# Surface-mounted hydraulic door closer

**Who and why**
- Door fitters and building owners need a closer for entrance and corridor doors. It must shut and latch the door without slamming.
- It mounts on the door face, with an arm to the frame. One version must suit left- and right-hand doors.

**Door and use**
- Doors up to 1,100 mm wide and 80 kg, to EN 1154 sizes 3 to 4.
- Closing moment over the last 4°: settable from size 3 (18 to 26 N·m) to size 4 (26 to 37 N·m).
- Opening moment up to 60°: 62 N·m at most.
- The door opens to at least 120°.
- Main closing swing settable from 4 to 6 s. The last part, starting between 7° and 15° from shut, has its own speed setting.
- Works from −15 to 40 °C. A 5 s swing may take no more than 20 s at −15 °C.
- People push doors shut by force; this must not damage the closer.
- Speed adjusters must not come out or leak when a fitter opens them too far.
- Life: 500,000 cycles.

**What it fits**
- Door: four holes at 230 × 19 mm for 6.35 mm screws.
- Frame: 6.35 mm screws.
- The face that takes the arm may lie level with the face that takes the body, or up to 50 mm further back.
- Fitting error in height between body and frame fixing: up to 8 mm either way.

**Size and mass**
- Body: at most 275 mm long, standing at most 75 mm off the door.
- Height taken up by everything, arm included: at most 135 mm.
- Mass: at most 2.5 kg.

**Volume and making**
- 100,000 a year.
- We are a door-hardware maker with press, moulding, foundry, forging, machining, gear-cutting, welding, heat-treatment and finishing shops. Suppliers cover extrusions, sintered parts, wire goods, rubber, bearings and fasteners.

# The design

## What the door asks of the shaft

The moment is needed most at the latch, where a spring that winds up on opening is weakest. The arm must therefore gear the shaft up near shut.

I put the shaft 235 mm from the hinge and use a 254 mm main arm, preloaded 13° from square. The forearm then stands square to the frame, 254 × sin 13° = 57 mm beside the shaft. The leverage at shut is (235 + 57) / 57 = 5.1, so 26 N·m at the door needs only 5.1 N·m at the shaft.

With a flush frame, a door at 120° has turned the shaft about 207° from rest.

## Choices that set the layout

| Question | Option | At the brief's limits | Verdict |
|---|---|---|---|
| Arm | Two links | Leverage 5.1 at shut | Chosen |
| | One 200 mm arm in a rail | (235 + 200) / 200 = 2.2; needs 12 N·m at the shaft | Over twice the spring force |
| Shaft drive | Rack and pinion | Any angle | Chosen |
| | Crank and rod | Dead centres 180° apart; 207° needed | Fails |
| Springs | Inside the piston, beside the rack | Body 212 mm long | Chosen |
| | Behind a piston with the pinion in a window | Window 21 + 40 mm, springs 164 mm: 225 mm before plugs | The door screws' heads leave about 218 mm |
| Housing | Aluminium | Closer about 2.0 kg | Chosen |
| | Iron | Some 220 cm³ of casting adds 1.0 kg | About 3.0 kg, too heavy |

The bore lies above the shaft, and the body stands 67 mm off the door. The shaft has a 10 mm square at each end, so one body serves both hands.

## Pinion, piston and springs

The pinion has 12 teeth of module 1.5, with a 9 mm pitch radius. A 120° door moves the piston 207.3° × π/180 × 9 = 32.6 mm. The stroke is 40 mm, which keeps the piston off its stop.

The piston's 25 mm hollow sits 3 mm off centre, away from the rack, and leaves 1.7 mm under the tooth roots. On centre it would cut through them: its radius is 12.5 mm and the roots lie at 11.2 mm.

Two nested springs, wound in opposite hands, give 22 N/mm together. As set they are 30.5 mm compressed: 670 N. A power screw moves their seat 7 mm. At shut the force runs from about 580 to 734 N, and 734 × 0.009 × 5.1 = 34 N·m at the door; the low end gives 27 N·m.

The inner spring is the more stressed. At 120° and full power it carries 401 N: 8 × 401 × 12.2 × 1.32 / (π × 2.6³) = 935 MPa.

## Two speeds and a forced door

The piston runs in its bore with 0.04 mm of clearance and no seal. A check ball lets oil through its head on opening. On closing, oil leaves through the sweep needle until the head covers that port, 8.5 mm from rest. The latch needle then controls the last 10° of the door.

Each needle meters through a short notch, which makes the speed depend less on the oil's thickness. Staked mouths stop the needles 4.3 turns from shut, with their O-rings still in the bore.

A relief ball lifts at 60 bar. The piston then feels 6 × 906 = 5,440 N, less 580 N of spring at the lowest setting: 4,860 × 0.009 = 44 N·m. I design the shaft and arm for 45 N·m. Each 0.1 mm of ball lift adds about 2 N·m, so the relief must open lower or the design load must rise. At shut, 45 N·m puts 45 / 0.057 = 790 N through the forearm.

## An arm that finds the frame

An M8 rod screws into the forearm tube and sets the pivots 228 to 315 mm apart. A flush frame needs 255 mm, which leaves 60 mm for a set-back face. The tube's 9 mm bore is too wide for an M8 thread, so a tapped nose is welded on.

Cross rivets let the forearm tilt 3° at each end. Over the 196 mm between them at the shortest setting, that takes up 10 mm of height error.

## Materials and processes at 100,000 a year

| Piece | Material | Process | What it asks of the shape |
|---|---|---|---|
| Housing | Aluminium A380 | Die cast, machined, sealed, painted | Draft, cored underside |
| Piston | 42CrMo4 | Turned, rack cut, teeth hardened, ground | Waist between ground lands |
| Pinion shaft | 16MnCr5 | Turned, hobbed, squares milled, case hardened, ground | Journals below the tooth roots |
| Bearing nuts | 11SMnPb30 | Turned, zinc plated | Bearing seat and thread in one chucking |
| End and power plugs | Aluminium 6061-T6 | Turned | Thread relief doubles as O-ring groove |
| Power screw | 23MnB4 | Headed, thread rolled | Modest collar |
| Spring seat, elbow bush, tube nose, shoe pin | C10C | Cold formed | No undercuts |
| Springs | Spring steel | Coiled, stress relieved; main springs also ground, peened, preset | Clear of solid |
| Needles | Brass C360 | Turned, notched | Tip and seal land in one chucking |
| Main arm | C45 | Drop forged, broached | Rounded edges |
| Eyes, shoe | DC01 | Stamped and bent | One thickness; holes clear of bends |
| Forearm tube, rod | S235 | Ends flattened and pierced | Stock sections |
| Shaft cap | PP | Moulded | Even wall, ramped barbs |

Bought: needle bearings, thrust washers, O-rings, balls, spring pin, clip, screws, washers, rivets and locknut.

## Closing the body against its springs

1. Press the three passage balls into the housing and stake them.
2. Screw in the power plug with its screw and seat, while nothing loads it.
3. Insert the springs, then the piston with its valves. A jig holds the piston at rest.
4. Mesh the pinion with its flats square to the body. A tooth faces each flat, so any such mesh is in time.
5. Fit the thrust washers and bearing nuts. Hold the piston back with a key on the shaft and fit the end plug.
6. Fill and bleed through the needle bores, fit the needles and stake their mouths.
7. Park the arm screw in the spare shaft end and snap on the cap.
8. Fit the main arm, then join the finished forearm at the elbow.

## Check against the brief

| Target | Verdict |
|---|---|
| Doors to 1,100 mm and 80 kg, EN 1154 | To be tested at that size |
| Closing moment, sizes 3 to 4 | To be tested; 27–34 N·m at shut without friction, about 22–28 N·m with it (estimate). At 4° it is 26–32 N·m without friction, which leaves size 4 near its 26 N·m floor; if short, it needs stronger springs |
| Opening moment ≤ 62 N·m | To be tested; 34 N·m before friction |
| Opens 120° | Met; 7.4 mm of stroke left |
| Swing 4–6 s | To be tested; estimate 3–7 s |
| Own setting from 7–15° | Met by geometry, 10° |
| ≤ 20 s at −15 °C | To be tested; estimate 17 s |
| Works at 40 °C | To be tested; a twentieth of air is left for the oil to expand |
| Forced shut | To be tested; relief set at 60 bar, stresses at the peak torque to be worked out first |
| Adjusters stay in, sealed | Met by geometry, but with the O-ring's middle only 0.3 mm inside the full bore; staking and its tolerance to be tested |
| 500,000 cycles | Open; main springs to be redrawn, then tested |
| Either hand | Met; a square at each end of the shaft |
| Door and frame screws | Met; 6.6 mm holes, four at 230 × 19 mm |
| Set-back 0–50 mm | Met, 60 mm |
| Height error 8 mm | Met, 10 mm |
| Body 275 × 75 mm | Met, 248 × 67 mm |
| Height 135 mm | Met, 119 mm from cap to elbow screw; 124 mm with the shoe 8 mm out |
| Mass ≤ 2.5 kg | To be weighed; estimate 2.0 kg without oil |
| 100,000 a year | Processes chosen for it; capacity to be confirmed |

Still open:

- There is no backcheck, so the door needs its own stop. The buyer must be asked whether every door has one.
- The 40 mm stroke works the springs hard. At the piston's stop and full power they are 11 mm from solid, about 3 mm less than EN 13906 asks even for static loads. Their fatigue life is the main risk to the cycle target. Before release they must be redrawn with that room, and a wire chosen that bears the inner one's swing from 490 to 935 MPa.
- The pressed passage balls need a pressure test.
- Part of the housing's pocket has no draft and must get some before the die is cut. The cap's slit shut-offs have little. They need watching in the tool, as do the cap's barbs when it strips off the core.

design.py (build123d, millimetres) builds the pieces and their assembly, and ends with product, the parts list, where each made piece names the folder of its shop programs. Its other words: bodies: what moves as one, the first standing still; joins: how the copies of a body hold; joints: a tree, each at 0 in the pose drawn; after: joints that move first; holds_by: the pair that keeps a setting, or hand, or load; stops: copies that meet at the end of a range; couples: gears, screws, belts and cables; springs: their two ends; order: each copy with the way it comes from, and how far; show: about six seconds of the product at work; stands: false if it is held, hung or bolted down; mounted: what a wall, door or bench holds; set: formed after fitting; comes_out: pulls right out; tube: a soft hose that may be pinched shut; yearly: how many are made in a year; spec: the ratings, loads, sizes and flows of such a product. Part 1 of 2:

FILE: design.py
"""Surface-mounted hydraulic door closer, power size 3 to 4, with a regular two-link arm."""
from math import acos, atan2, cos, degrees, hypot, pi, radians, sin, sqrt, tan

from build123d import *


# Housing
LENGTH, BODY_L, WIDTH, HEIGHT = 248, 212, 45, 67
EAVE_Z, ROOF_W, EDGE_R = 52, 22, 1.5
FOOT_H, FOOT_TIP_W, FOOT_R = 10, 29, 4
FIX_PITCH, FIX_D, FIX_SINK = (230, 19), 6.6, 12  # for 1/4 inch or No. 14 screws
DRAFT = 1
SHAFT_X, SHAFT_Z, SPRING_Z = -12, 22, 47.5
COVER_HOLE, COVER_PITCH, COVER_Z = 3.5, 84, 8  # dry holes for the screws of an optional cover
WALL, RIB_WALL, POCKET_H, SPRING_POCKET_H, FOOT_POCKET_H = 3.2, 2.5, 32, 36, 6  # cored underside
BORE_D, BORE_Z, STROKE = 34, 44.5, 40
SEAT_ROOM_D, SPRING_BORE_D, KEY_FLAT, CORE_DRAFT = 30.5, 27.4, 13, 0.6  # left as cast

# End plugs
PLUG_X, PLUG_L, PLUG_FLANGE, PLUG_NECK, PLUG_PITCH = 104.5, 11, 2, 3, 1.5
END_THREAD, POWER_THREAD, PLUG_CORD, LEAD_IN = 36, 33, 2, 0.8
SPANNER_D, SPANNER_DEPTH, SPANNER_PITCH = 3, 3.5, 24

# Pinion shaft
# Stub teeth, one facing each flat of the squares: any mesh that leaves the flats square to the body is in time
MODULE, TEETH, SHIFT, PRESSURE_ANGLE, BACKLASH = 1.5, 12, 0.3, 25, 0.1
ADDENDUM, RACK_ADDENDUM, DEDENDUM = 0.8 * MODULE, 0.9 * MODULE, 1.25 * MODULE
PITCH_R = MODULE * TEETH / 2
TIP_R = PITCH_R + SHIFT * MODULE + ADDENDUM
GEAR_W, JOURNAL_D, JOURNAL_END, SHAFT_END = 25.6, 13.99, 31, 36.7
CORNER_D, SEAL_CONE = 13.2, 1.5  # the square's corners pass through the O-ring, and a 15 degree cone then spreads it
SQUARE, SQUARE_PLAY, SCREW_D, SHAFT_TAP, SHAFT_SINK = 10, 0.06, 6, 10, 7

# Bearing nuts
# Nuts and end plugs go in with thread sealant, which locks them and is left out
BEARING_BORE, BEARING_D, BEARING_W = 14, 20, 12  # drawn-cup needle bearing HK1412
NUT_THREAD, NUT_PITCH, NUT_D, BEARING_SEAT = 25, 1, 30, 19.98
NUT_IN, NUT_SEAT, NUT_OUT = 14, 21.5, 30.5  # from the middle of the housing
NUT_NECK_D, NUT_NECK, NUT_SEAL_D = 23.5, 2.2, 25.9
GLAND_D, GLAND_W, LIP_D, SHIM_D, SHIM_T = 17.3, 2.8, 14.3, 22, 1
SNAP_AT, SNAP_W, SNAP_DEPTH = 23.5, 2.5, 0.55

# Shaft cap; its fingers are ramped both ways, so that it goes on and comes off by hand
CAP_RIM, CAP_TOP, CAP_WALL, CAP_PLAY = 22.9, 45.5, 1.5, 0.1
FINGERS, FINGER_ARC, FINGER_L, SLIT_W = 4, 40, 12, 2.2
BARB, BARB_LAND, ON_RAMP, OFF_RAMP = 0.35, 0.3, 20, 30

# Piston; measured from the tip of its nose
PISTON_X = PLUG_L - PLUG_X
PISTON_D, PISTON_L, WAIST_D = 33.96, 97, 33.6
NOSE_D, NOSE_L, NOSE_FLAT, HEAD_LAND, TAIL_LAND = 24, 8, 8, 23, 5
HOLLOW_D, HOLLOW_FLOOR, VENT_D, VENT_AT = 25, 11, 4, 35
BALL_D, BALL_LIFT, POCKET_D, SEAT_D, SEAT_AT = 5, 1, 6, 3, 9
BALL_AT = SEAT_AT - sqrt(BALL_D**2 - SEAT_D**2) / 2
PIN_D, PIN_L, PIN_WALL = 2.5, 16, 0.5  # spring pin ISO 8752
PIN_AT = BALL_AT - BALL_LIFT - (BALL_D + PIN_D) / 2
RACK_LINE = BORE_Z - SHAFT_Z - PITCH_R - SHIFT * MODULE
RACK_GAPS, RACK_PITCH = 11, pi * MODULE
BORE_END = PISTON_X + PISTON_L + STROKE

# Springs
OUTER_WIRE, OUTER_D, OUTER_COILS, OUTER_FREE = 4.2, 24.4, 24.5, 194
INNER_WIRE, INNER_D, INNER_COILS, INNER_FREE = 2.6, 14.8, 41, 194

# Power screw and spring seat
STEM_D, STEM_OUT = 8.9, 3.5
STEM_BORE, STEM_SLOT_W, STEM_SLOT, COLLAR_D, COLLAR_T = 9, 1.6, 1.8, 14, 3
POWER_D, POWER_PITCH, POWER_TRAVEL, POWER_SET = 6, 1, 7, 6  # a left-hand thread, so that clockwise adds power
SEAT_OD, SEAT_AF, SEAT_FLANGE, SPIGOT_D, SEAT_L, SEAT_RELIEF = 29, 25.5, 3.5, 9.2, 9, 1.5
CLIP_GROOVE_D, CLIP_D, CLIP_T = 6, 12, 0.7  # E-clip DIN 6799
SMALL_CORD, SMALL_GROOVE, STEM_GROOVE_D, STEM_GROOVE_AT = 1.5, 2.1, 6.5, 7
POWER_L, STEM_END, CLIP_AT = POWER_TRAVEL + SEAT_L + 1, COLLAR_T + PLUG_L + STEM_OUT, COLLAR_T + PLUG_L + 0.25
POWER_GROOVES = [(CLIP_GROOVE_D, CLIP_AT, CLIP_T + 0.05), (STEM_GROOVE_D, STEM_GROOVE_AT, SMALL_GROOVE)]
SEAT_X, SPRING_X = PLUG_X - PLUG_L - COLLAR_T - POWER_SET, PISTON_X + HOLLOW_FLOOR
SPRING_L, SEAT_STOP = SEAT_X - SEAT_FLANGE - SPRING_X, SEAT_X - SEAT_FLANGE - POWER_TRAVEL + POWER_SET

# Needles and oil passages
# The oil passes by a graded notch in the tip: the sweep takes about 5 s at two turns open, 7 s at 1.7 and 3 s at 2.5
# Past 3.2 turns the tip opens the throat wide, and at 4.3 a staked mouth stops the needle, still sealed
NEEDLE_Y, NEEDLE_Z, NEEDLE_THREAD, NEEDLE_PITCH = 8.5, 20, 8, 0.75
CHAMBER_D, CHAMBER_TAP, CHAMBER_END, THROAT_D, THROAT_L, GALLERY_D, PORT_D = 6, 11, -72.5, 4.5, 5.5, 4, 3
NEEDLE_HEAD, LAND_D, LAND_END, NEEDLE_GROOVE_D, NEEDLE_GROOVE_AT = 5.5, 5.94, 15, 3.5, 13
NEEDLE_STEM_D, NEEDLE_TIP_D, NEEDLE_SHOULDER, NEEDLE_L, NEEDLE_OPEN = 5, 4.47, 29, 32, 1.5
NOTCH_FROM, NOTCH_ANGLE, SLOT_W, SLOT_DEPTH = NEEDLE_SHOULDER + 0.1, 14, 1.5, 1.5
NEEDLE_X, NEEDLE_MOUTH = CHAMBER_END - NEEDLE_SHOULDER - NEEDLE_OPEN, NEEDLE_Z * tan(radians(DRAFT)) - BODY_L / 2
LATCH_STROKE = 8.5  # the last 10 degrees of the door: the piston covers the sweep port and uncovers the latch outlet
LATCH_IN = PISTON_X + NOSE_L
SWEEP_IN, LATCH_OUT = LATCH_IN + LATCH_STROKE + PORT_D / 2, LATCH_IN + HEAD_LAND + LATCH_STROKE + 1 - PORT_D / 2
PLUG_BALL, BALL_SEAT_D, PORT_SEAT, PORT_H, BOSS_D, BOSS_Z = 4, 3.95, 4.7, 32.5, 9, 1
STAKE_LIP, STAKE_H = 0.6, 0.9
PORTS = [(SWEEP_IN, NEEDLE_Y), (LATCH_IN, -NEEDLE_Y), (LATCH_OUT, -NEEDLE_Y)]
GALLERIES = [(NEEDLE_Y, SHAFT_X - NUT_THREAD / 2 + 3), (-NEEDLE_Y, LATCH_OUT + 2)]  # sweep, latch

# O-ring lead-ins of the housing, to ISO 3601-2: a cone, wider at its mouth than the free ring, blends into the bore
MOUTH_ANGLE, MOUTH_R, CHAMBER_MOUTH = 20, 1, CHAMBER_TAP + 1.5
NUT_FLARE, PLUG_FLARE, NEEDLE_FLARE = 0.35, 0.5, 0.35  # a side

# Relief valve across the piston's nose
# It opens at four times the springs' pressure, when the door is forced shut, and so keeps the shaft's torque under 45 N m
RELIEF_BAR, RELIEF_Y, RELIEF_AT, RELIEF_LIFT = 60, 6, 4, 0.5
RELIEF_BALL, RELIEF_SEAT_D, RELIEF_BORE, OUTLET_D = 3, 2.2, 4, 2.5
RELIEF_PLUG, RELIEF_PLUG_BORE, RELIEF_SEAT_X, RELIEF_STEP_X = 5, 4.95, -7.5, 4  # the plug is pressed home on the step, which sets the spring
RELIEF_WIRE, RELIEF_D, RELIEF_COILS, RELIEF_FREE = 0.7, 3.8, 7.5, 11
RELIEF_PLUG_X = RELIEF_STEP_X + sqrt(RELIEF_PLUG**2 - RELIEF_BORE**2) / 2
RELIEF_BALL_X = RELIEF_SEAT_X + sqrt(RELIEF_BALL**2 - RELIEF_SEAT_D**2) / 2
RELIEF_FROM = RELIEF_BALL_X + sqrt(RELIEF_BALL**2 - (RELIEF_D - 2 * RELIEF_WIRE) ** 2) / 2
RELIEF_L = RELIEF_PLUG_X - sqrt(RELIEF_PLUG**2 - (RELIEF_D - 2 * RELIEF_WIRE) ** 2) / 2 - RELIEF_FROM

# Main arm
ARM_L, ARM_ANGLE, HUB_D, ARM_ROOT_W, ARM_TIP_W = 254, 89, 33, 29.5, 22
ARM_SHOULDER, ARM_TIP, CRANK_FROM, CRANK_ANGLE, ARM_EDGE_R = 5.5, 10, 12, 35, 2.5
ARM_T, CRANK_H = 6, 8

# Forearm; measured from the elbow. Both eyes run greased
FOREARM_L, FOREARM_ANGLE = 235, -46
TUBE_D, TUBE_WALL, TUBE_END, TUBE_NOSE_D, TUBE_NOSE_L, TUBE_CONE = 13, 2, 136, 11.5, 15, 5
TUBE_BORE, TUBE_SEAM = TUBE_D - 2 * TUBE_WALL, TUBE_END - TUBE_NOSE_L - TUBE_CONE
TUBE_FROM, ROD_FROM, TONGUE_END, RIVET_AT, RIVET_D, RIVET_HOLE = 9.5, 7, 22.5, 16, 4, 4.2
ROD_D, ROD_PITCH, NUT_AF, NUT_H = 8, 1.25, 13, 4  # M8 with a thin nut ISO 4035
ROD_WIRE, THREAD_FROM = 7.14, 32  # rolled on 9/32 inch wire, its pitch diameter
ROD_IN, ROD_SPARE = 92, 7  # sets from 228 to 315 with 12 of thread engaged
ROD_END = FOREARM_L - TUBE_END + ROD_IN  # from the shoe pin
ROD_TONGUE_T, ROD_TONGUE_W = 0.4 * ROD_WIRE, 1.96 * ROD_WIRE  # as thin as the flattening die leaves it
EYE_T, EYE_FLAT = 2, 2.2  # the thickest strip that wraps on the multi-slide
EYE_BEND_R, EYE_LEG = 2, 22
EYE_W, EYE_PLAY, EYE_CORNER = 16, 0.3, 4
WASHER_BORE, WASHER_D, WASHER_T = 6.4, 18, 1.6  # ISO 7093
LOCK_D, LOCK_T = 11, 0.7  # serrated washer DIN 6798, drawn flat
BUSH_D, BUSH_FLANGE, BUSH_BORE = 12, 5.1, 6.2
ELBOW_GAP, WRIST_GAP = 2 * TUBE_WALL + EYE_PLAY, round(ROD_TONGUE_T + EYE_PLAY, 1)
BUSH_L = BUSH_FLANGE + EYE_W + 2 * EYE_PLAY

# Shoe; measured from its pin
SHOE_HEEL, SHOE_TOE, SHOE_BASE, SHOE_HEEL_H, SHOE_TOE_H, SHOE_R = -18.5, 36, 14, 9, 6.5, 8
SHOE_T, SHOE_BEND_R, SHOE_GAP, SHOE_HOLES = 2, 1, 16.6, (-13, 29)
SHOE_PIN_HEAD_D, SHOE_PIN_HEAD = 12, 1.8
SHOE_PIN_D, SHOE_TAIL_D, PEEN_D, PEEN_H, PIN_PLAY = 8, 6, 9, 1.5, 0.2

# On the door: the shaft's distance from the hinge, and the arm's preload
# So hung it opens 120 degrees and shuts with 22 to 28 N m; at 115 from the hinge, 180 degrees and 13 to 17 N m
# A flush frame takes a forearm of 255, and the top jamb that plus a reveal of up to 60
# It has no backcheck and needs a door stop; without one the arms pull straight 1.3 before the piston's stroke ends, which spares the teeth
HINGE_TO_SHAFT, PRELOAD = 235, 13

UP = (Align.CENTER, Align.CENTER, Align.MIN)


def slope(angle):
    return tan(radians(angle))


def turned(*outline):
    """A solid of revolution about Z from (diameter, z) corners."""
    with BuildPart() as part:
        with BuildSketch(Plane.XZ):
            Polygon(*[(d / 2, z) for d, z in outline], align=None)
        revolve(axis=Axis.Z)
    return part.part


def stepped_hole(place, *steps):
    """Cuts (diameter, depth) steps into the part being built."""
    with Locations(place):
        for d, depth in steps:
            Hole(d / 2, depth)


def port_steps(thread):
    """Flange seat, O-ring bore, thread and tap run-out for an end plug."""
    return [(thread + 3.5, PLUG_FLANGE), (thread + 1.2, PLUG_FLANGE + PLUG_NECK),
            (thread, PLUG_L + 1.5 * PLUG_PITCH), (thread - PLUG_PITCH, PLUG_L + 2 * PLUG_PITCH + 1.5)]


def lead_in(place, bore, flare):
    """Cuts an O-ring's lead-in into the part being built."""
    foot = (bore / 2, -flare / slope(MOUTH_ANGLE))
    with BuildPart() as cone:
        with BuildSketch(Plane.XZ):
            Polygon((0, 0), (bore / 2 + flare, 0), foot, (foot[0], foot[1] - MOUTH_R / 2), (0, foot[1] - MOUTH_R / 2), align=None)
            fillet(vertices().sort_by_distance(foot)[0], MOUTH_R)
        revolve(axis=Axis.Z)
    with Locations(place):
        add(cone.part, mode=Mode.SUBTRACT)


def rib(start, end, width, bottom, corner):
    """A drafted rib, slot-shaped in plan, that hangs in the pocket."""
    with BuildPart() as part:
        with BuildSketch(Plane.XY.offset(bottom)):
            SlotArc(Edge.make_line(start, end), width)
        extrude(amount=SPRING_POCKET_H + 1 - bottom, taper=-DRAFT)
        fillet(edges().group_by(Axis.Z)[0], corner)
    return part.part


def make_body():
    """The outside of the housing, with its feet."""
    with BuildPart() as feet:
        with BuildSketch():
            side, tip = (BODY_L / 2 + 2, WIDTH / 2), (LENGTH / 2, FOOT_TIP_W / 2)
            Polygon((0, 0), (tip[0], 0), tip, side, (0, side[1]), align=None)
            mirror(about=Plane.XZ)
            mirror(about=Plane.YZ)
            fillet(vertices(), FOOT_R)
        extrude(amount=FOOT_H, taper=DRAFT)
        fillet(edges().group_by(Axis.Z)[-1], 1)
    with BuildPart() as body:
        with BuildSketch():
            Rectangle(BODY_L, WIDTH)
        extrude(amount=HEIGHT, taper=DRAFT)
        eave = WIDTH / 2 - EAVE_Z * slope(DRAFT)
        with BuildSketch(Plane.YZ):
            Polygon((eave, EAVE_Z), (WIDTH, EAVE_Z), (WIDTH, HEIGHT), (ROOF_W / 2, HEIGHT), align=None)
            mirror(about=Plane.YZ)
        extrude(amount=BODY_L, both=True, mode=Mode.SUBTRACT)
        fillet(edges().filter_by(Axis.X).filter_by_position(Axis.Z, EAVE_Z - 1, HEIGHT + 1), 2 * EDGE_R)
        fillet([e for f in faces() if abs(f.normal_at().X) > 0.99 for e in f.edges() if e.center().Z > 1], EDGE_R)
        add(feet.part)
        fillet([e for e in edges().filter_by(Axis.Y) if abs(e.center().Z - FOOT_H) < 0.01 and abs(e.center().X) < BODY_L / 2], 1)
        with Locations((0, 0, FOOT_H)), GridLocations(*FIX_PITCH, 2, 2):
            CounterSinkHole(FIX_D / 2, FIX_SINK / 2, FOOT_H, counter_sink_angle=90)
    return body.part


def make_pocket():
    """The room under barrel and feet, between ribs and bosses."""
    inside, step = WIDTH - 2 * WALL, BORE_END + WALL
    with BuildPart() as pocket:
        with BuildSketch():
            RectangleRounded(BODY_L - 2 * WALL - 2, inside, 3)
        extrude(amount=SPRING_POCKET_H, taper=DRAFT)
        with BuildSketch(Plane.YZ.offset(step)):
            with Locations((0, BORE_Z)):
                Circle(BORE_D / 2 + WALL)
            with Locations((0, POCKET_H)):
                Rectangle(WIDTH, BORE_D, align=(Align.CENTER, Align.MIN))
        extrude(amount=-BODY_L, mode=Mode.SUBTRACT)
        with BuildSketch(Plane.YZ.offset(step)), Locations((0, SPRING_Z)):
            Circle(SEAT_ROOM_D / 2 + WALL)
        extrude(amount=BODY_L, mode=Mode.SUBTRACT)
        for side, z, size in ((-1, BORE_Z, END_THREAD), (1, SPRING_Z, POWER_THREAD)):
            _, (seal, _), (_, tapped), _ = port_steps(size)
            with BuildSketch(Plane.YZ.offset(side * PLUG_X)), Locations((0, z)):
                Circle(seal / 2 + WALL)
            extrude(amount=-side * (tapped + WALL), mode=Mode.SUBTRACT)
        for length, width in ((BODY_L + 3, inside - 2), (LENGTH - 2 * WALL, 6)):
            with BuildSketch():
                RectangleRounded(length, width, 2.5)
            extrude(amount=FOOT_POCKET_H, taper=2 * DRAFT)
        with BuildSketch(Plane.XZ), Locations((SHAFT_X, SHAFT_Z)):
            tunnel = NUT_THREAD / 2 + WALL
            Circle(tunnel)
            Trapezoid(2 * tunnel + 1, SHAFT_Z, 90 - DRAFT, align=(Align.CENTER, Align.MAX), rotation=180)
        extrude(amount=WIDTH, both=True, mode=Mode.SUBTRACT)
        for y, end in GALLERIES:
            for d, x in ((NEEDLE_THREAD - NEEDLE_PITCH, CHAMBER_END - 2.5), (GALLERY_D, end)):
                add(rib((-BODY_L / 2, y), (x, y), d + 2 * RIB_WALL, NEEDLE_Z - d / 2 - RIB_WALL, 4), mode=Mode.SUBTRACT)
        with BuildSketch(Plane.XY.offset(BOSS_Z)), Locations(*PORTS):
            Circle(BOSS_D / 2)
        extrude(amount=NEEDLE_Z, taper=-DRAFT, mode=Mode.SUBTRACT)
    return pocket.part


def make_spring_core(start=BORE_END):
    """The tapered room for the springs; its step stops the seat, and the flat along its floor keeps it from turning."""
    with BuildPart() as core:
        for d, near, far in ((SPRING_BORE_D, start, SEAT_STOP), (SEAT_ROOM_D, SEAT_STOP, BODY_L / 2)):
            with Locations(Plane.YZ.offset(near) * Pos(0, SPRING_Z)):
                Cone(d / 2 - (far - near) * slope(CORE_DRAFT), d / 2, far - near, align=UP)
        split(bisect_by=Plane(Pos(BORE_END, 0, SPRING_Z - KEY_FLAT) * Rot(Y=CORE_DRAFT)))
    return core.part


def make_housing_blank():
    """As machined, before its plugs and needles are staked in."""
    with BuildPart() as housing:
        add(make_body())
        add([make_pocket(), make_spring_core()], mode=Mode.SUBTRACT)
        stepped_hole(Plane((-PLUG_X, 0, BORE_Z), z_dir=(-1, 0, 0)), *port_steps(END_THREAD), (BORE_D, PLUG_X + BORE_END))
        stepped_hole(Plane((PLUG_X, 0, SPRING_Z), z_dir=(1, 0, 0)), *port_steps(POWER_THREAD))
        for side, z, size in ((-1, BORE_Z, END_THREAD), (1, SPRING_Z, POWER_THREAD)):
            _, (seal, _), _, _ = port_steps(size)
            lead_in(Plane((side * (PLUG_X - PLUG_FLANGE), 0, z), z_dir=(side, 0, 0)), seal, PLUG_FLARE)
        for side in (-1, 1):
            seat = Plane((SHAFT_X, side * NUT_SEAT, SHAFT_Z), z_dir=(0, side, 0))
            stepped_hole(seat, (NUT_SEAL_D, NUT_NECK), (NUT_THREAD, NUT_SEAT))
            with Locations(seat):
                Cylinder(NUT_D / 2 + 0.25, WALL, align=UP, mode=Mode.SUBTRACT)
            lead_in(seat, NUT_SEAL_D, NUT_FLARE)
            stepped_hole(Plane((SHAFT_X + side * COVER_PITCH / 2, -WIDTH / 2, COVER_Z), z_dir=(0, -1, 0)), (COVER_HOLE, WALL + 1))
        chamber = BODY_L / 2 + CHAMBER_END
        for y, end in GALLERIES:
            stepped_hole(Plane((-BODY_L / 2, y, NEEDLE_Z), z_dir=(-1, 0, 0)), (NEEDLE_THREAD, CHAMBER_TAP), (NEEDLE_THREAD - NEEDLE_PITCH, CHAMBER_MOUTH),
                         (CHAMBER_D, chamber), (THROAT_D, chamber + THROAT_L), (GALLERY_D, BODY_L / 2 + end))
            lead_in(Plane((CHAMBER_MOUTH - BODY_L / 2, y, NEEDLE_Z), z_dir=(-1, 0, 0)), CHAMBER_D, NEEDLE_FLARE)
        for x, y in PORTS:
            stepped_hole(Plane((x, y, 0), z_dir=(0, 0, -1)), (BALL_SEAT_D, PORT_SEAT), (PORT_D, PORT_H))
    return housing.part


def stake(mouth, d):
    """A ring punch sinks a groove round a hole's mouth and drives a lip into it."""
    with Locations(mouth):
        add(turned((d + 0.4, -0.2), (d - 2 * STAKE_LIP, -0.5), (d - 2 * STAKE_LIP, -STAKE_H), (d + 0.4, -STAKE_H)))
        add(turned((d + 0.6, 0.2), (d + 1.6, -0.6), (d + 2.6, 0.2)), mode=Mode.SUBTRACT)


def make_housing():
    with BuildPart() as housing:
        add(make_housing_blank())
        for y, _ in GALLERIES:
            stake(Plane((NEEDLE_MOUTH, y, NEEDLE_Z), z_dir=(-1, 0, 0)), NEEDLE_THREAD)
        for x, y in PORTS:
            stake(Plane((x, y, BOSS_Z), z_dir=(0, 0, -1)), BALL_SEAT_D)
    return housing.part


def gap_places():
    """The middles of the rack's gaps, from the piston's nose."""
    in_mesh = SHAFT_X - PISTON_X + PITCH_R * radians(90 - ARM_ANGLE)
    return [in_mesh + (k + 2 - RACK_GAPS) * RACK_PITCH for k in range(RACK_GAPS)]

def make_piston():
    """Along Z from the nose; the rack faces -Y."""
    head, tail = NOSE_L + HEAD_LAND, PISTON_L - TAIL_LAND
    cone = (POCKET_D - SEAT_D) / 2 / slope(59)
    with BuildPart() as piston:
        add(turned((POCKET_D, 0), (NOSE_D - 1, 0), (NOSE_D, 0.5), (NOSE_D, NOSE_L), (PISTON_D - 0.6, NOSE_L), (PISTON_D, NOSE_L + 0.3),
                   (PISTON_D, head), (WAIST_D, head + 1), (WAIST_D, tail - 1), (PISTON_D, tail), (PISTON_D, PISTON_L - 0.3), (PISTON_D - 0.6, PISTON_L),
                   (SEAT_D, PISTON_L), (SEAT_D, SEAT_AT), (POCKET_D, SEAT_AT - cone)))
        stepped_hole(Pos(0, SPRING_Z - BORE_Z, PISTON_L), (HOLLOW_D, PISTON_L - HOLLOW_FLOOR))
        with BuildSketch(Plane.YZ):
            with Locations((-RACK_LINE - RACK_ADDENDUM, head + 1)):
                Rectangle(WALL, tail - head - 2, align=(Align.MAX, Align.MIN))
            root, tip = (RACK_PITCH / 4 + h * slope(PRESSURE_ANGLE) for h in (-DEDENDUM, RACK_ADDENDUM))
            with Locations(*[(-RACK_LINE, z) for z in gap_places()]):
                Polygon((-RACK_ADDENDUM, -tip), (DEDENDUM, -root), (DEDENDUM, root), (-RACK_ADDENDUM, tip), align=None)
        extrude(amount=PISTON_D, both=True, mode=Mode.SUBTRACT)
        stepped_hole(Plane.XZ.offset(RACK_LINE) * Pos(0, VENT_AT), (VENT_D, RACK_LINE / 2))
        with Locations((NOSE_FLAT, 0, 0)):
            Box(NOSE_D, NOSE_D, NOSE_L, align=(Align.MIN, Align.CENTER, Align.MIN), mode=Mode.SUBTRACT)
        stepped_hole(Plane.YZ.offset(NOSE_FLAT) * Pos(0, PIN_AT), (PIN_D, NOSE_D))
        stepped_hole(Plane.YZ.offset(NOSE_FLAT) * Pos(RELIEF_Y, RELIEF_AT), (RELIEF_PLUG_BORE, NOSE_FLAT - RELIEF_STEP_X),
                     (RELIEF_BORE, NOSE_FLAT - RELIEF_SEAT_X), (RELIEF_SEAT_D, NOSE_D))
        stepped_hole(Pos(0, RELIEF_Y, HOLLOW_FLOOR), (OUTLET_D, HOLLOW_FLOOR - RELIEF_AT))
    return piston.part


def gear_section():
    """Shifted involute teeth, the first on +X."""
    base, root = PITCH_R * cos(radians(PRESSURE_ANGLE)), TIP_R - ADDENDUM - DEDENDUM
    half = (RACK_PITCH / 2 + 2 * SHIFT * MODULE * slope(PRESSURE_ANGLE) - BACKLASH) / (2 * PITCH_R)

    def flank(r, side):
        a = acos(min(base / r, 1))
        return Vector(r, 0).rotate(Axis.Z, side * degrees(half + slope(PRESSURE_ANGLE) - radians(PRESSURE_ANGLE) - tan(a) + a))

    with BuildSketch() as tooth:
        with BuildLine():
            for side in (-1, 1):
                Polyline((0, 0), flank(base, side))
                Spline(*[flank(base + (TIP_R - base) * (k / 5) ** 2, side) for k in range(6)])
            ThreePointArc(flank(TIP_R, -1), (TIP_R, 0), flank(TIP_R, 1))
        make_face()
    with BuildSketch() as gear:
        Circle(root)
        with PolarLocations(0, TEETH):
            add(tooth.sketch)
    return gear.sketch


def make_pinion_shaft():
    with BuildPart() as shaft:
        with BuildSketch():
            add(gear_section())
        extrude(amount=GEAR_W / 2, both=True)
        half = [(0, SHAFT_END), (CORNER_D - 1, SHAFT_END), (CORNER_D, SHAFT_END - 0.5), (CORNER_D, JOURNAL_END), (JOURNAL_D, JOURNAL_END - SEAL_CONE)]
        add(turned(*half, *[(d, -z) for d, z in reversed(half)]))
        for end in (Plane.XY, -Plane.XY):
            with BuildSketch(end.offset(JOURNAL_END)):
                Circle(JOURNAL_D)
                Rectangle(SQUARE - SQUARE_PLAY, SQUARE - SQUARE_PLAY, mode=Mode.SUBTRACT)
            extrude(amount=SHAFT_END, mode=Mode.SUBTRACT)
            with Locations(end.offset(SHAFT_END)):
                CounterSinkHole(SCREW_D / 2, SHAFT_SINK / 2, SHAFT_TAP, counter_sink_angle=90)
                Hole((SCREW_D - 1) / 2, SHAFT_TAP + 2)
    return shaft.part


def spanner_holes(z):
    with Locations((0, 0, z)), GridLocations(SPANNER_PITCH, 0, 2, 1):
        Hole(SPANNER_D / 2, SPANNER_DEPTH)


def make_bearing_nut():
    """Along Z from the middle of the housing."""
    seat, floor, neck = BEARING_SEAT, NUT_IN + BEARING_W, NUT_SEAT - NUT_NECK
    groove = NUT_D - 2 * SNAP_DEPTH
    with BuildPart() as nut:
        add(turned((seat, NUT_IN), (NUT_THREAD - 1.4, NUT_IN), (NUT_THREAD, NUT_IN + 0.7), (NUT_THREAD, neck), (NUT_NECK_D, neck), (NUT_NECK_D, NUT_SEAT),
                   (NUT_D, NUT_SEAT), (NUT_D, SNAP_AT), (groove, SNAP_AT), (groove, SNAP_AT + SNAP_W), (NUT_D, SNAP_AT + SNAP_W),
                   (NUT_D, NUT_OUT - 0.5), (NUT_D - 1, NUT_OUT), (LIP_D, NUT_OUT), (LIP_D, floor + GLAND_W), (GLAND_D, floor + GLAND_W), (GLAND_D, floor), (seat, floor)))
        spanner_holes(NUT_OUT)
    return nut.part


def plug_outline(thread):
    """From the outer face at z = 0 inward; the thread's relief is the O-ring's groove."""
    neck = PLUG_FLANGE + PLUG_NECK
    return [(thread + 2, 0), (thread + 3, -0.5), (thread + 3, -PLUG_FLANGE), (thread - 2, -PLUG_FLANGE), (thread - 2, -neck),
            (thread, -neck), (thread, 1 - PLUG_L), (thread - 2, -PLUG_L)]


def make_end_plug():
    with BuildPart() as plug:
        add(turned((0, 0), *plug_outline(END_THREAD), (0, -PLUG_L)))
        spanner_holes(0)
    return plug.part


def make_power_plug():
    with BuildPart() as plug:
        add(turned((STEM_BORE, 0), *plug_outline(POWER_THREAD), (STEM_BORE + LEAD_IN, -PLUG_L), (STEM_BORE, LEAD_IN - PLUG_L)))
        spanner_holes(0)
    return plug.part


def power_outline(shank):
    """The power screw before grooving; the collar's inner face is at z = 0."""
    return [(0, -POWER_L), (POWER_D - 1.6, -POWER_L), (shank, (shank - POWER_D + 1.6) / 2 - POWER_L), (shank, 0), (COLLAR_D, 0), (COLLAR_D, COLLAR_T),
            (STEM_D, COLLAR_T), (STEM_D, STEM_END - 0.5), (STEM_D - 1, STEM_END), (0, STEM_END)]


def make_power_screw():
    with BuildPart() as screw:
        add(turned(*power_outline(POWER_D)))
        with BuildSketch(Plane.XZ):
            for d, z, width in POWER_GROOVES:
                with Locations((d / 2, z)):
                    Rectangle(2, width, align=Align.MIN)
        revolve(axis=Axis.Z, mode=Mode.SUBTRACT)
        with Locations((0, 0, STEM_END)):
            Box(2 * STEM_D, STEM_SLOT_W, 2 * STEM_SLOT, mode=Mode.SUBTRACT)
    return screw.part


def make_spring_seat():
    """Both springs bear on its flange, and its spigot centres the inner one."""
    with BuildPart() as seat:
        with BuildSketch():
            Circle(SEAT_OD / 2)
            Rectangle(SEAT_AF, SEAT_OD + 1, mode=Mode.INTERSECT)
        extrude(amount=SEAT_FLANGE)
        Cylinder(SPIGOT_D / 2, SEAT_L, align=UP)
        chamfer(edges().group_by(Axis.Z)[-1], 0.4)
        stepped_hole(Location(), (POWER_D + 0.6, SEAT_RELIEF), (POWER_D, SEAT_L))
    return seat.part


def make_ring(bore, d, height):
    with BuildPart() as ring:
        Cylinder(d / 2, height, align=UP)
        Hole(bore / 2)
    return ring.part


def make_needle_bearing():
    with BuildPart() as bearing:
        add(make_ring(BEARING_BORE, BEARING_D, BEARING_W))
        fillet(edges().filter_by(GeomType.CIRCLE).group_by(SortBy.RADIUS)[-1], 0.8)
    return bearing.part


def make_outer_spring():
    return make_ring(OUTER_D - 2 * OUTER_WIRE, OUTER_D, SPRING_L)


def make_inner_spring():
    return make_ring(INNER_D - 2 * INNER_WIRE, INNER_D, SPRING_L)


def make_relief_spring():
    return make_ring(RELIEF_D - 2 * RELIEF_WIRE, RELIEF_D, RELIEF_L)


def needle_outline():
    """From the tip to the head; the shoulder shuts the throat."""
    return [(NEEDLE_TIP_D - 1.2, NEEDLE_L), (NEEDLE_TIP_D, NEEDLE_L - 0.6), (NEEDLE_TIP_D, NEEDLE_SHOULDER), (NEEDLE_STEM_D, NEEDLE_SHOULDER - 0.3),
            (NEEDLE_STEM_D, LAND_END + 1), (LAND_D, LAND_END), (LAND_D, NEEDLE_HEAD), (NEEDLE_THREAD, NEEDLE_HEAD - 1)]


def make_needle():
    """Along Z from the slotted head."""
    with BuildPart() as needle:
        add(turned((0, NEEDLE_L), *needle_outline(), (NEEDLE_THREAD, 0), (0, 0)))
        with Locations((0, 0, NEEDLE_GROOVE_AT - SMALL_GROOVE / 2)):
            add(make_ring(NEEDLE_GROOVE_D, NEEDLE_THREAD, SMALL_GROOVE), mode=Mode.SUBTRACT)
        with Locations(Pos(0, THROAT_D / 2, NOTCH_FROM) * Rot(X=NOTCH_ANGLE) * Rot(Z=45)):
            Box(THROAT_D, THROAT_D, 2 * THROAT_L, align=Align.MIN, mode=Mode.SUBTRACT)
        Box(2 * NEEDLE_THREAD, SLOT_W, 2 * SLOT_DEPTH, mode=Mode.SUBTRACT)
    return needle.part


def cap_form(wall):
    """The room inside the cap, or with its wall the outside."""
    top, d = CAP_TOP - CAP_WALL + wall, NUT_D + 2 * (CAP_PLAY + wall + (NUT_OUT - CAP_RIM) * slope(DRAFT))
    with BuildPart() as form:
        with BuildSketch(Plane.XY.offset(CAP_RIM)):
            Circle(d / 2)
        extrude(amount=top - CAP_RIM, taper=DRAFT)
        fillet(edges().group_by(Axis.Z)[-1], 1 + wall)
    return form.part


def make_shaft_cap():
    """Along Z from the middle of the housing; the barbs of its fingers snap into the nut's groove."""
    crest, rise = NUT_D / 2 - BARB, 2 * BARB
    top = SNAP_AT + SNAP_W - CAP_PLAY - BARB / slope(OFF_RAMP)
    with BuildPart() as barb:
        with BuildSketch(Plane.XZ):
            Polygon((crest, top), (crest, top - BARB_LAND), (crest + rise, top - BARB_LAND - rise / slope(ON_RAMP)), (crest + rise, top + rise / slope(OFF_RAMP)), align=None)
        revolve(axis=Axis.Z, revolution_arc=FINGER_ARC)
    with BuildPart() as slit:
        with BuildSketch(Plane.YZ.offset(crest - 1)), Locations((0, CAP_RIM)):
            Trapezoid(SLIT_W, FINGER_L, 90 - 2 * DRAFT, align=(Align.CENTER, Align.MIN))
            fillet(vertices().group_by(Axis.Y)[-1], 0.5)
        extrude(amount=3 * CAP_WALL)
    with BuildPart() as cap:
        add(cap_form(CAP_WALL))
        add(cap_form(0), mode=Mode.SUBTRACT)
        with PolarLocations(0, FINGERS, 45 - FINGER_ARC / 2):
            add(barb.part)
        for side in (-1, 1):
            with PolarLocations(0, FINGERS, 45 + side * FINGER_ARC / 2):
                add(slit.part, mode=Mode.SUBTRACT)
    return cap.part


def crank_line(z):
    """The arm's side view, z above its underside: hub, crank and shank."""
    start = CRANK_FROM + (ARM_T - z) * slope(CRANK_ANGLE / 2)
    end = start + CRANK_H / slope(CRANK_ANGLE)
    with BuildLine() as line:
        Polyline((-2 * HUB_D, z), (start, z), (end, z + CRANK_H), (ARM_L + 2 * HUB_D, z + CRANK_H))
        fillet(vertices().sort_by(Axis.X)[1], 3 + ARM_T - z)
        fillet(vertices().sort_by(Axis.X)[-2], 8 + z)
    return line.line


def crank_band(z, closing):
    """The side view's area between a crank line and a level."""
    with BuildSketch() as band:
        with BuildLine():
            add(crank_line(z))
            first, *_, last = vertices().sort_by(Axis.X)
            Polyline((first.X, first.Y), (first.X, closing), (last.X, closing), (last.X, last.Y))
        make_face()
    return band.sketch


def make_arm_forging():
    with BuildPart() as arm:
        with BuildSketch():
            with BuildLine():
                shoulder = ARM_L + ARM_SHOULDER
                Polyline((shoulder, -ARM_TIP_W / 2), (0, -ARM_ROOT_W / 2), (0, ARM_ROOT_W / 2), (shoulder, ARM_TIP_W / 2))
                ThreePointArc((shoulder, -ARM_TIP_W / 2), (ARM_L + ARM_TIP, 0), (shoulder, ARM_TIP_W / 2))
            make_face()
            Circle(HUB_D / 2)
            fillet(vertices().filter_by_position(Axis.X, 0, HUB_D), 6)
            fillet(vertices().group_by(Axis.X)[-1], 4)
        extrude(amount=ARM_T + CRANK_H + 1, both=True)
        with BuildSketch(Plane.XZ):
            add(crank_band(ARM_T, -HUB_D))
            add(crank_band(0, -HUB_D), mode=Mode.SUBTRACT)
        extrude(amount=HUB_D, both=True, mode=Mode.INTERSECT)
        broad = [f for f in faces() if abs(f.normal_at().Z) > 0.5]
        fillet([e for e in edges() if sum(e in f.edges() for f in broad) == 1], ARM_EDGE_R)
    return arm.part


def star_corners():
    """Two squares at 45 degrees: the arm goes on in eight positions."""
    outer, inner = SQUARE / sqrt(2), SQUARE / 2 / cos(pi / 8)
    return [(r * cos(k * pi / 8), r * sin(k * pi / 8)) for k, r in enumerate([outer, inner] * 8)]


def make_main_arm():
    with BuildPart() as arm:
        add(make_arm_forging())
        with BuildSketch():
            Polygon(*star_corners(), align=None)
            with Locations((ARM_L, 0)):
                Circle(SCREW_D / 2)
        extrude(amount=ARM_T + CRANK_H, mode=Mode.SUBTRACT)
    return arm.part


def make_elbow_bush():
    with BuildPart() as bush:
        Cylinder(WASHER_D / 2, BUSH_FLANGE, align=UP)
        Cylinder(BUSH_D / 2, BUSH_L, align=UP)
        Hole(BUSH_BORE / 2)
    return bush.part


def eye_angle(pivot, gap):
    """The angle at which an eye's strip leaves the pivot for its legs."""
    reach = (pivot + EYE_PLAY) / 2 + EYE_T + EYE_BEND_R
    return degrees(acos((gap / 2 + EYE_T + EYE_BEND_R) / hypot(reach, EYE_FLAT)) - atan2(EYE_FLAT, reach))


def make_eye(pivot, gap):
    """A strip wrapped round a pivot on Z, with two legs along X."""
    r, angle = (pivot + EYE_PLAY + EYE_T) / 2, eye_angle(pivot, gap)
    with BuildPart() as eye:
        with BuildLine() as path:
            wrap = JernArc((-r, 0), (0, 1), r, -90 - angle)
            flat = PolarLine(wrap @ 1, EYE_FLAT, -angle)
            bend = JernArc(flat @ 1, flat % 1, EYE_BEND_R + EYE_T / 2, angle)
            Line(bend @ 1, (EYE_LEG, (gap + EYE_T) / 2))
        with BuildSketch(Plane.XZ), Locations((-r, 0)):
            Rectangle(EYE_T, EYE_W)
        sweep(path=path.wire())
        mirror(about=Plane.XZ)
        fillet(edges().filter_by(Axis.Y).group_by(Axis.X)[-1], EYE_CORNER)
        stepped_hole(Plane.XZ * Pos(RIVET_AT, 0), (RIVET_HOLE, EYE_W))
    return eye.part


def make_elbow_eye():
    return make_eye(BUSH_D, ELBOW_GAP)


def make_shoe_eye():
    return make_eye(SHOE_PIN_D, WRIST_GAP)


def flattened(d, thick, wide, start, end):
    """Round stock along X with a pierced tongue at the pivot's end."""
    with BuildPart() as bar:
        with BuildSketch(Plane.YZ.offset(start)):
            SlotOverall(wide, thick, rotation=90)
        extrude(amount=TONGUE_END - start)
        with BuildSketch(Plane.YZ.offset(TONGUE_END)):
            SlotOverall(wide, thick, rotation=90)
        with BuildSketch(Plane.YZ.offset(TONGUE_END + 1.2 * d)):
            SlotOverall(d + 0.01, d, rotation=90)
        loft(ruled=True)
        with BuildSketch(Plane.YZ.offset(end)):
            Circle(d / 2)
        extrude(amount=TONGUE_END + 1.2 * d - end)
        stepped_hole(Plane.XZ * Pos(RIVET_AT, 0), (RIVET_HOLE, d))
    return bar.part


def make_forearm_tube():
    round_from = TONGUE_END + 1.2 * TUBE_D
    with BuildPart() as tube:
        add(flattened(TUBE_D, 2 * TUBE_WALL, pi * (TUBE_D - TUBE_WALL) / 2 + TUBE_WALL, TUBE_FROM, TUBE_SEAM))
        with BuildSketch(Plane.YZ.offset(TONGUE_END)):
            SlotOverall(pi * (TUBE_D - TUBE_WALL) / 2 - TUBE_WALL, 0.1, rotation=90)
        with BuildSketch(Plane.YZ.offset(round_from)):
            SlotOverall(TUBE_BORE + 0.01, TUBE_BORE, rotation=90)
        loft(ruled=True, mode=Mode.SUBTRACT)
        stepped_hole(Plane.YZ.offset(TUBE_SEAM), (TUBE_BORE, TUBE_SEAM - round_from))
    return tube.part


def make_tube_nose():
    # Cold formed, butt welded to the tube on a mandrel and dressed flush, instead of swaged from it
    end = TUBE_CONE + TUBE_NOSE_L
    return turned((TUBE_BORE, 0), (TUBE_D, 0), (TUBE_NOSE_D, TUBE_CONE), (TUBE_NOSE_D, end), (ROD_D, end), (ROD_D, TUBE_CONE), (TUBE_BORE, TUBE_CONE))


def make_forearm_rod():
    with BuildPart() as rod:
        add(flattened(ROD_WIRE, ROD_TONGUE_T, ROD_TONGUE_W, ROD_FROM, ROD_END))
        with BuildSketch(Plane.YZ.offset(THREAD_FROM)):
            Circle(ROD_D / 2)
        extrude(amount=ROD_END - THREAD_FROM)
    return rod.part


def cheek_corners():
    """A cheek's outline from toe to heel, as (x, y, radius); its slopes touch a circle round the pin."""
    toe, heel = (SHOE_TOE, SHOE_TOE_H - SHOE_BASE), (SHOE_HEEL, SHOE_HEEL_H - SHOE_BASE)
    a = atan2(toe[1], toe[0]) + acos(SHOE_R / hypot(*toe))
    b = atan2(heel[1], heel[0]) + 2 * pi - acos(SHOE_R / hypot(*heel))
    apex = SHOE_R / cos((b - a) / 2)
    return [(*toe, 2), (apex * cos((a + b) / 2), apex * sin((a + b) / 2), SHOE_R), (*heel, 3)]


def make_shoe():
    with BuildPart() as shoe:
        with BuildSketch():
            Polygon((SHOE_HEEL, -SHOE_BASE), (SHOE_TOE, -SHOE_BASE), *[c[:2] for c in cheek_corners()], align=None)
            for x, y, r in cheek_corners():
                fillet(vertices().sort_by_distance((x, y))[0], r)
        extrude(amount=SHOE_GAP / 2 + SHOE_T, both=True)
        fillet(edges().filter_by(Axis.X).group_by(Axis.Y)[0], SHOE_BEND_R + SHOE_T)
        with BuildSketch(Plane.YZ), Locations((SHOE_T - SHOE_BASE, 0)):
            RectangleRounded(2 * SHOE_BASE, SHOE_GAP, SHOE_BEND_R, align=(Align.MIN, Align.CENTER))
        extrude(amount=2 * SHOE_TOE, both=True, mode=Mode.SUBTRACT)
        stepped_hole(Pos(0, 0, SHOE_GAP), (SHOE_PIN_D + PIN_PLAY, SHOE_GAP), (SHOE_TAIL_D + PIN_PLAY, 2 * SHOE_GAP))
        for x in SHOE_HOLES:
            stepped_hole(Plane.XZ.offset(SHOE_BASE) * Pos(x, 0), (FIX_D, 2 * SHOE_T))
    return shoe.part

def shoe_pin_outline():
    """Head and shoulder of the shoe pin, down to its tail."""
    cheek = SHOE_GAP / 2 + SHOE_T
    return [(0, cheek + SHOE_PIN_HEAD), (SHOE_PIN_HEAD_D - 1.2, cheek + SHOE_PIN_HEAD), (SHOE_PIN_HEAD_D, cheek + SHOE_PIN_HEAD - 0.6), (SHOE_PIN_HEAD_D, cheek),
            (SHOE_PIN_D, cheek), (SHOE_PIN_D, -SHOE_GAP / 2), (SHOE_TAIL_D, -SHOE_GAP / 2), (SHOE_TAIL_D, -cheek)]


def make_shoe_pin():
    cheek = SHOE_GAP / 2 + SHOE_T
    return turned(*shoe_pin_outline(), (PEEN_D, -cheek), (PEEN_D, -cheek - PEEN_H), (0, -cheek - PEEN_H))


def make_o_ring(bore, cord):
    with BuildPart() as ring:
        Torus((bore + cord) / 2, cord / 2)
    return ring.part


def make_ball(d):
    with BuildPart() as ball:
        Sphere(d / 2)
    return ball.part


def make_spring_pin():
    """As it sits, sprung into its hole."""
    with BuildPart() as pin:
        add(make_ring(PIN_D - 2 * PIN_WALL, PIN_D, PIN_L))
        Box(PIN_D, 0.3, PIN_L, align=(Align.MIN, Align.CENTER, Align.MIN), mode=Mode.SUBTRACT)
    return pin.part


def make_clip():
    with BuildPart() as clip:
        add(make_ring(CLIP_GROOVE_D, CLIP_D, CLIP_T))
        Box(CLIP_D, 0.85 * CLIP_GROOVE_D, CLIP_D, align=(Align.MIN, Align.CENTER, Align.CENTER), mode=Mode.SUBTRACT)
    return clip.part


def make_pan_screw(length):
    """ISO 7045 M6, with its cross recess."""
    with BuildPart() as screw:
        add(turned((0, -length), (SCREW_D - 1.2, -length), (SCREW_D, 0.6 - length), (SCREW_D, 0), (12, 0), (12, 4.6), (0, 4.6)))
        fillet(edges().filter_by(GeomType.CIRCLE).group_by(Axis.Z)[-1], 2.7)
        for plane in (Plane.XZ, Plane.YZ):
            with BuildSketch(plane):
                Polygon((-3.4, 4.6), (-1, 1.4), (1, 1.4), (3.4, 4.6), align=None)
            extrude(amount=0.6, both=True, mode=Mode.SUBTRACT)
    return screw.part


def make_rivet(grip):
    # As set, with a round head at each end
    with BuildPart() as rivet:
        with BuildSketch(Plane.XZ):
            with BuildLine():
                Polyline((3.5, 0), (RIVET_D / 2, 0), (RIVET_D / 2, -grip), (3.5, -grip))
                RadiusArc((3.5, -grip), (0, -grip - 2.4), 3.75)
                Line((0, -grip - 2.4), (0, 2.4))
                RadiusArc((0, 2.4), (3.5, 0), 3.75)
            make_face()
        revolve(axis=Axis.Z)
    return rivet.part


def make_locknut():
    with BuildPart() as nut:
        with BuildSketch():
            RegularPolygon(NUT_AF / 2, 6, major_radius=False)
        extrude(amount=NUT_H)
        add(turned((ROD_D, 0), (NUT_AF, 0), (NUT_AF + 3, 1.2), (NUT_AF + 3, NUT_H - 1.2), (NUT_AF, NUT_H), (ROD_D, NUT_H)), mode=Mode.INTERSECT)
    return nut.part


def door_open(angle):
    """The joints of the arm on a door that stands open by this angle."""
    elbow = Vector(0, ARM_L).rotate(Axis.Z, -PRELOAD)
    hinge = Vector(-HINGE_TO_SHAFT, -SHAFT_Z)
    shoe = hinge + (elbow - Vector(0, FOREARM_L) - hinge).rotate(Axis.Z, -angle)
    reach = shoe.length
    arm = (degrees(atan2(shoe.Y, shoe.X)) - 90) % -360 + 90 + degrees(acos((ARM_L**2 + reach**2 - FOREARM_L**2) / (2 * ARM_L * reach)))
    forearm = arm - 180 + degrees(acos((ARM_L**2 + FOREARM_L**2 - reach**2) / (2 * ARM_L * FOREARM_L)))
    swing, turn = ARM_ANGLE - arm, FOREARM_ANGLE - forearm
    return {"swing": round(swing, 1), "elbow": round(turn - swing, 1), "shoe": round(angle - turn, 1)}


# Where the pieces stand
FRONT = Pos(SHAFT_X, 0, SHAFT_Z) * Rot(X=90)
BACK = FRONT * Rot(Y=180)
SHAFT = FRONT * Rot(Z=ARM_ANGLE)
BUSH = SHAFT * Pos(ARM_L, 0, JOURNAL_END + ARM_T + CRANK_H)
ELBOW = BUSH * Pos(0, 0, (BUSH_FLANGE + BUSH_L) / 2) * Rot(Z=FOREARM_ANGLE - ARM_ANGLE)
WRIST = ELBOW * Pos(FOREARM_L, 0) * Rot(Z=180)
SHOE = WRIST * Rot(Z=180 - FOREARM_ANGLE)
PISTON = Location(Plane.YZ) * Pos(0, BORE_Z, PISTON_X)
RELIEF = PISTON * Pos(0, RELIEF_Y, RELIEF_AT) * Rot(Y=90)
VALVE_END = Pos(-PLUG_X, 0, BORE_Z) * Rot(Y=-90)
POWER_END = Pos(PLUG_X, 0, SPRING_Z) * Rot(Y=90)
SPRINGS = Pos(SPRING_X, 0, SPRING_Z) * Rot(Y=90)
POWER_SCREW = POWER_END * Pos(0, 0, -PLUG_L - COLLAR_T)
NEEDLES = [Pos(NEEDLE_X, y, NEEDLE_Z) * Rot(Y=90) for y, _ in GALLERIES]
BALL_SEATS = [Pos(x, y, PORT_SEAT - sqrt(PLUG_BALL**2 - PORT_D**2) / 2) for x, y in PORTS]
ELBOW_GRIP, SHOE_GRIP = ELBOW_GAP + 2 * EYE_T, WRIST_GAP + 2 * EYE_T

if __name__ == "__main__":
    nut, needle = make_bearing_nut(), make_needle()
    washer, lock_washer = make_ring(WASHER_BORE, WASHER_D, WASHER_T), make_ring(WASHER_BORE, LOCK_D, LOCK_T)
    assembly = Compound(children=[
        Location() * make_housing(),  # Housing-1
        *[place * make_ball(PLUG_BALL) for place in BALL_SEATS],  # Passage plug
        PISTON * make_piston(),  # Piston-1
        PISTON * Pos(0, 0, BALL_AT) * make_ball(BALL_D),  # Check ball-1
        PISTON * Pos(-PIN_L / 2, 0, PIN_AT) * Rot(Y=90) * make_spring_pin(),  # Ball pin-1
        RELIEF * Pos(0, 0, RELIEF_BALL_X) * make_ball(RELIEF_BALL),  # Relief ball-1
        RELIEF * Pos(0, 0, RELIEF_FROM) * make_relief_spring(),  # Relief spring-1
        RELIEF * Pos(0, 0, RELIEF_PLUG_X) * make_ball(RELIEF_PLUG),  # Relief plug-1
        SHAFT * make_pinion_shaft(),  # Pinion shaft-1
        *[side * Pos(0, 0, NUT_IN - SHIM_T) * make_ring(BEARING_BORE + 0.1, SHIM_D, SHIM_T) for side in (FRONT, BACK)],  # Thrust washer
        *[side * nut for side in (FRONT, BACK)],  # Bearing nut
        *[side * Pos(0, 0, NUT_IN) * make_needle_bearing() for side in (FRONT, BACK)],  # Needle bearing
        *[side * Pos(0, 0, NUT_IN + BEARING_W + GLAND_W / 2) * make_o_ring(BEARING_BORE, PLUG_CORD) for side in (FRONT, BACK)],  # Shaft O-ring
        *[side * Pos(0, 0, NUT_SEAT - NUT_NECK / 2) * make_o_ring(NUT_NECK_D, SMALL_CORD) for side in (FRONT, BACK)],  # Nut O-ring
        VALVE_END * make_end_plug(),  # End plug-1
        VALVE_END * Pos(0, 0, -PLUG_FLANGE - PLUG_NECK / 2) * make_o_ring(END_THREAD - 2, PLUG_CORD),  # End plug O-ring-1
        *[place * needle for place in NEEDLES],  # Valve needle
        *[place * Pos(0, 0, NEEDLE_GROOVE_AT) * make_o_ring(NEEDLE_GROOVE_D, SMALL_CORD) for place in NEEDLES],  # Needle O-ring
        SPRINGS * make_outer_spring(),  # Outer spring-1
        SPRINGS * make_inner_spring(),  # Inner spring-1
        POWER_END * make_power_plug(),  # Power plug-1
        POWER_END * Pos(0, 0, -PLUG_FLANGE - PLUG_NECK / 2) * make_o_ring(POWER_THREAD - 2, PLUG_CORD),  # Power plug O-ring-1
        POWER_SCREW * make_power_screw(),  # Power screw-1
        POWER_SCREW * Pos(0, 0, STEM_GROOVE_AT + SMALL_GROOVE / 2) * make_o_ring(STEM_GROOVE_D, SMALL_CORD),  # Stem O-ring-1
        POWER_SCREW * Pos(0, 0, CLIP_AT) * make_clip(),  # Stem clip-1
        Pos(SEAT_X, 0, SPRING_Z) * Rot(Y=-90) * make_spring_seat(),  # Spring seat-1
        # The arm screw and its washers wait in the spare end, until the fitter has set the arm on its square and clamps it with them
        BACK * Pos(0, 0, SHAFT_END) * washer,  # Washer-1
        BACK * Pos(0, 0, SHAFT_END + WASHER_T) * lock_washer,  # Lock washer-1
        BACK * Pos(0, 0, SHAFT_END + WASHER_T + LOCK_T) * make_pan_screw(10),  # Arm screw-1
        BACK * make_shaft_cap(),  # Shaft cap-1
        SHAFT * Pos(0, 0, JOURNAL_END) * make_main_arm(),  # Main arm-1
        BUSH * make_elbow_bush(),  # Elbow bush-1
        BUSH * Pos(0, 0, BUSH_L) * washer,  # Washer-2
        BUSH * Pos(0, 0, BUSH_L + WASHER_T) * lock_washer,  # Lock washer-2
        BUSH * Pos(0, 0, BUSH_L + WASHER_T + LOCK_T) * Rot(Z=30) * make_pan_screw(30),  # Elbow screw-1
        ELBOW * make_elbow_eye(),  # Elbow eye-1
        ELBOW * Pos(RIVET_AT, ELBOW_GRIP / 2) * Rot(X=-90) * make_rivet(ELBOW_GRIP),  # Elbow rivet-1
        ELBOW * make_forearm_tube(),  # Forearm tube-1
        ELBOW * Pos(TUBE_SEAM, 0) * Rot(Y=90) * make_tube_nose(),  # Tube nose-1
        ELBOW * Pos(TUBE_END, 0) * Rot(Y=90) * Rot(Z=90) * make_locknut(),  # Locknut-1
        WRIST * make_forearm_rod(),  # Forearm rod-1
        WRIST * make_shoe_eye(),  # Shoe eye-1
        WRIST * Pos(RIVET_AT, SHOE_GRIP / 2) * Rot(X=-90) * make_rivet(SHOE_GRIP),  # Shoe rivet-1
        SHOE * make_shoe(),  # Shoe-1
        SHOE * make_shoe_pin(),  # Shoe pin-1
    ])

X, Y, Z = Vector(1, 0, 0), Vector(0, 1, 0), Vector(0, 0, 1)
ALONG = (WRIST.position - ELBOW.position).normalized()
ACROSS = ALONG.cross(Y)
SWING = degrees(STROKE / PITCH_R)
NUT_TURNS = (ROD_END - THREAD_FROM - ROD_IN - NUT_H) / ROD_PITCH  # until the rod's thread runs out
TILT = 3  # takes up 11 of height error between shoe and arm
SHUT = dict.fromkeys(("sweep", "latch"), 360 * NEEDLE_OPEN / NEEDLE_PITCH)
BACKED_OUT = 360 * (NEEDLE_MOUTH + STAKE_H - NEEDLE_X) / NEEDLE_PITCH
SILVER = "#bcc5cc paint"


def thread(male, d, pitch, start, end):
    return {"male": male, "d": d, "pitch": pitch, "from": start, "to": end}


def put(way, travel, *copies):
    return {"put": list(copies), "from": way, "travel": travel}


product = {
    "name": "Hydraulic door closer",
    "yearly": 100000,
    "pieces": {
        "Housing": {"folder": "housing", "material": "aluminium A380", "finish": SILVER, "set": True, "threads": [
            thread(False, END_THREAD, PLUG_PITCH, [-PLUG_X, 0, BORE_Z], [PISTON_X + 2, 0, BORE_Z]),
            thread(False, POWER_THREAD, PLUG_PITCH, [PLUG_X, 0, SPRING_Z], [-PISTON_X - 2, 0, SPRING_Z]),
            thread(False, NUT_THREAD, NUT_PITCH, [SHAFT_X, -NUT_SEAT, SHAFT_Z], [SHAFT_X, NUT_SEAT, SHAFT_Z]),
            *[thread(False, NEEDLE_THREAD, NEEDLE_PITCH, [-BODY_L / 2, y, NEEDLE_Z], [CHAMBER_TAP - BODY_L / 2, y, NEEDLE_Z]) for y, _ in GALLERIES]]},
        "Piston": {"folder": "piston", "material": "alloy steel 42CrMo4", "finish": "steel"},
        "Pinion shaft": {"folder": "pinion_shaft", "material": "case-hardening steel 16MnCr5", "finish": "steel"},
        "Bearing nut": {"folder": "bearing_nut", "material": "free-cutting steel 11SMnPb30", "finish": "zinc steel",
                        "threads": [thread(True, NUT_THREAD, NUT_PITCH, [0, 0, NUT_IN], [0, 0, NUT_SEAT - NUT_NECK])]},
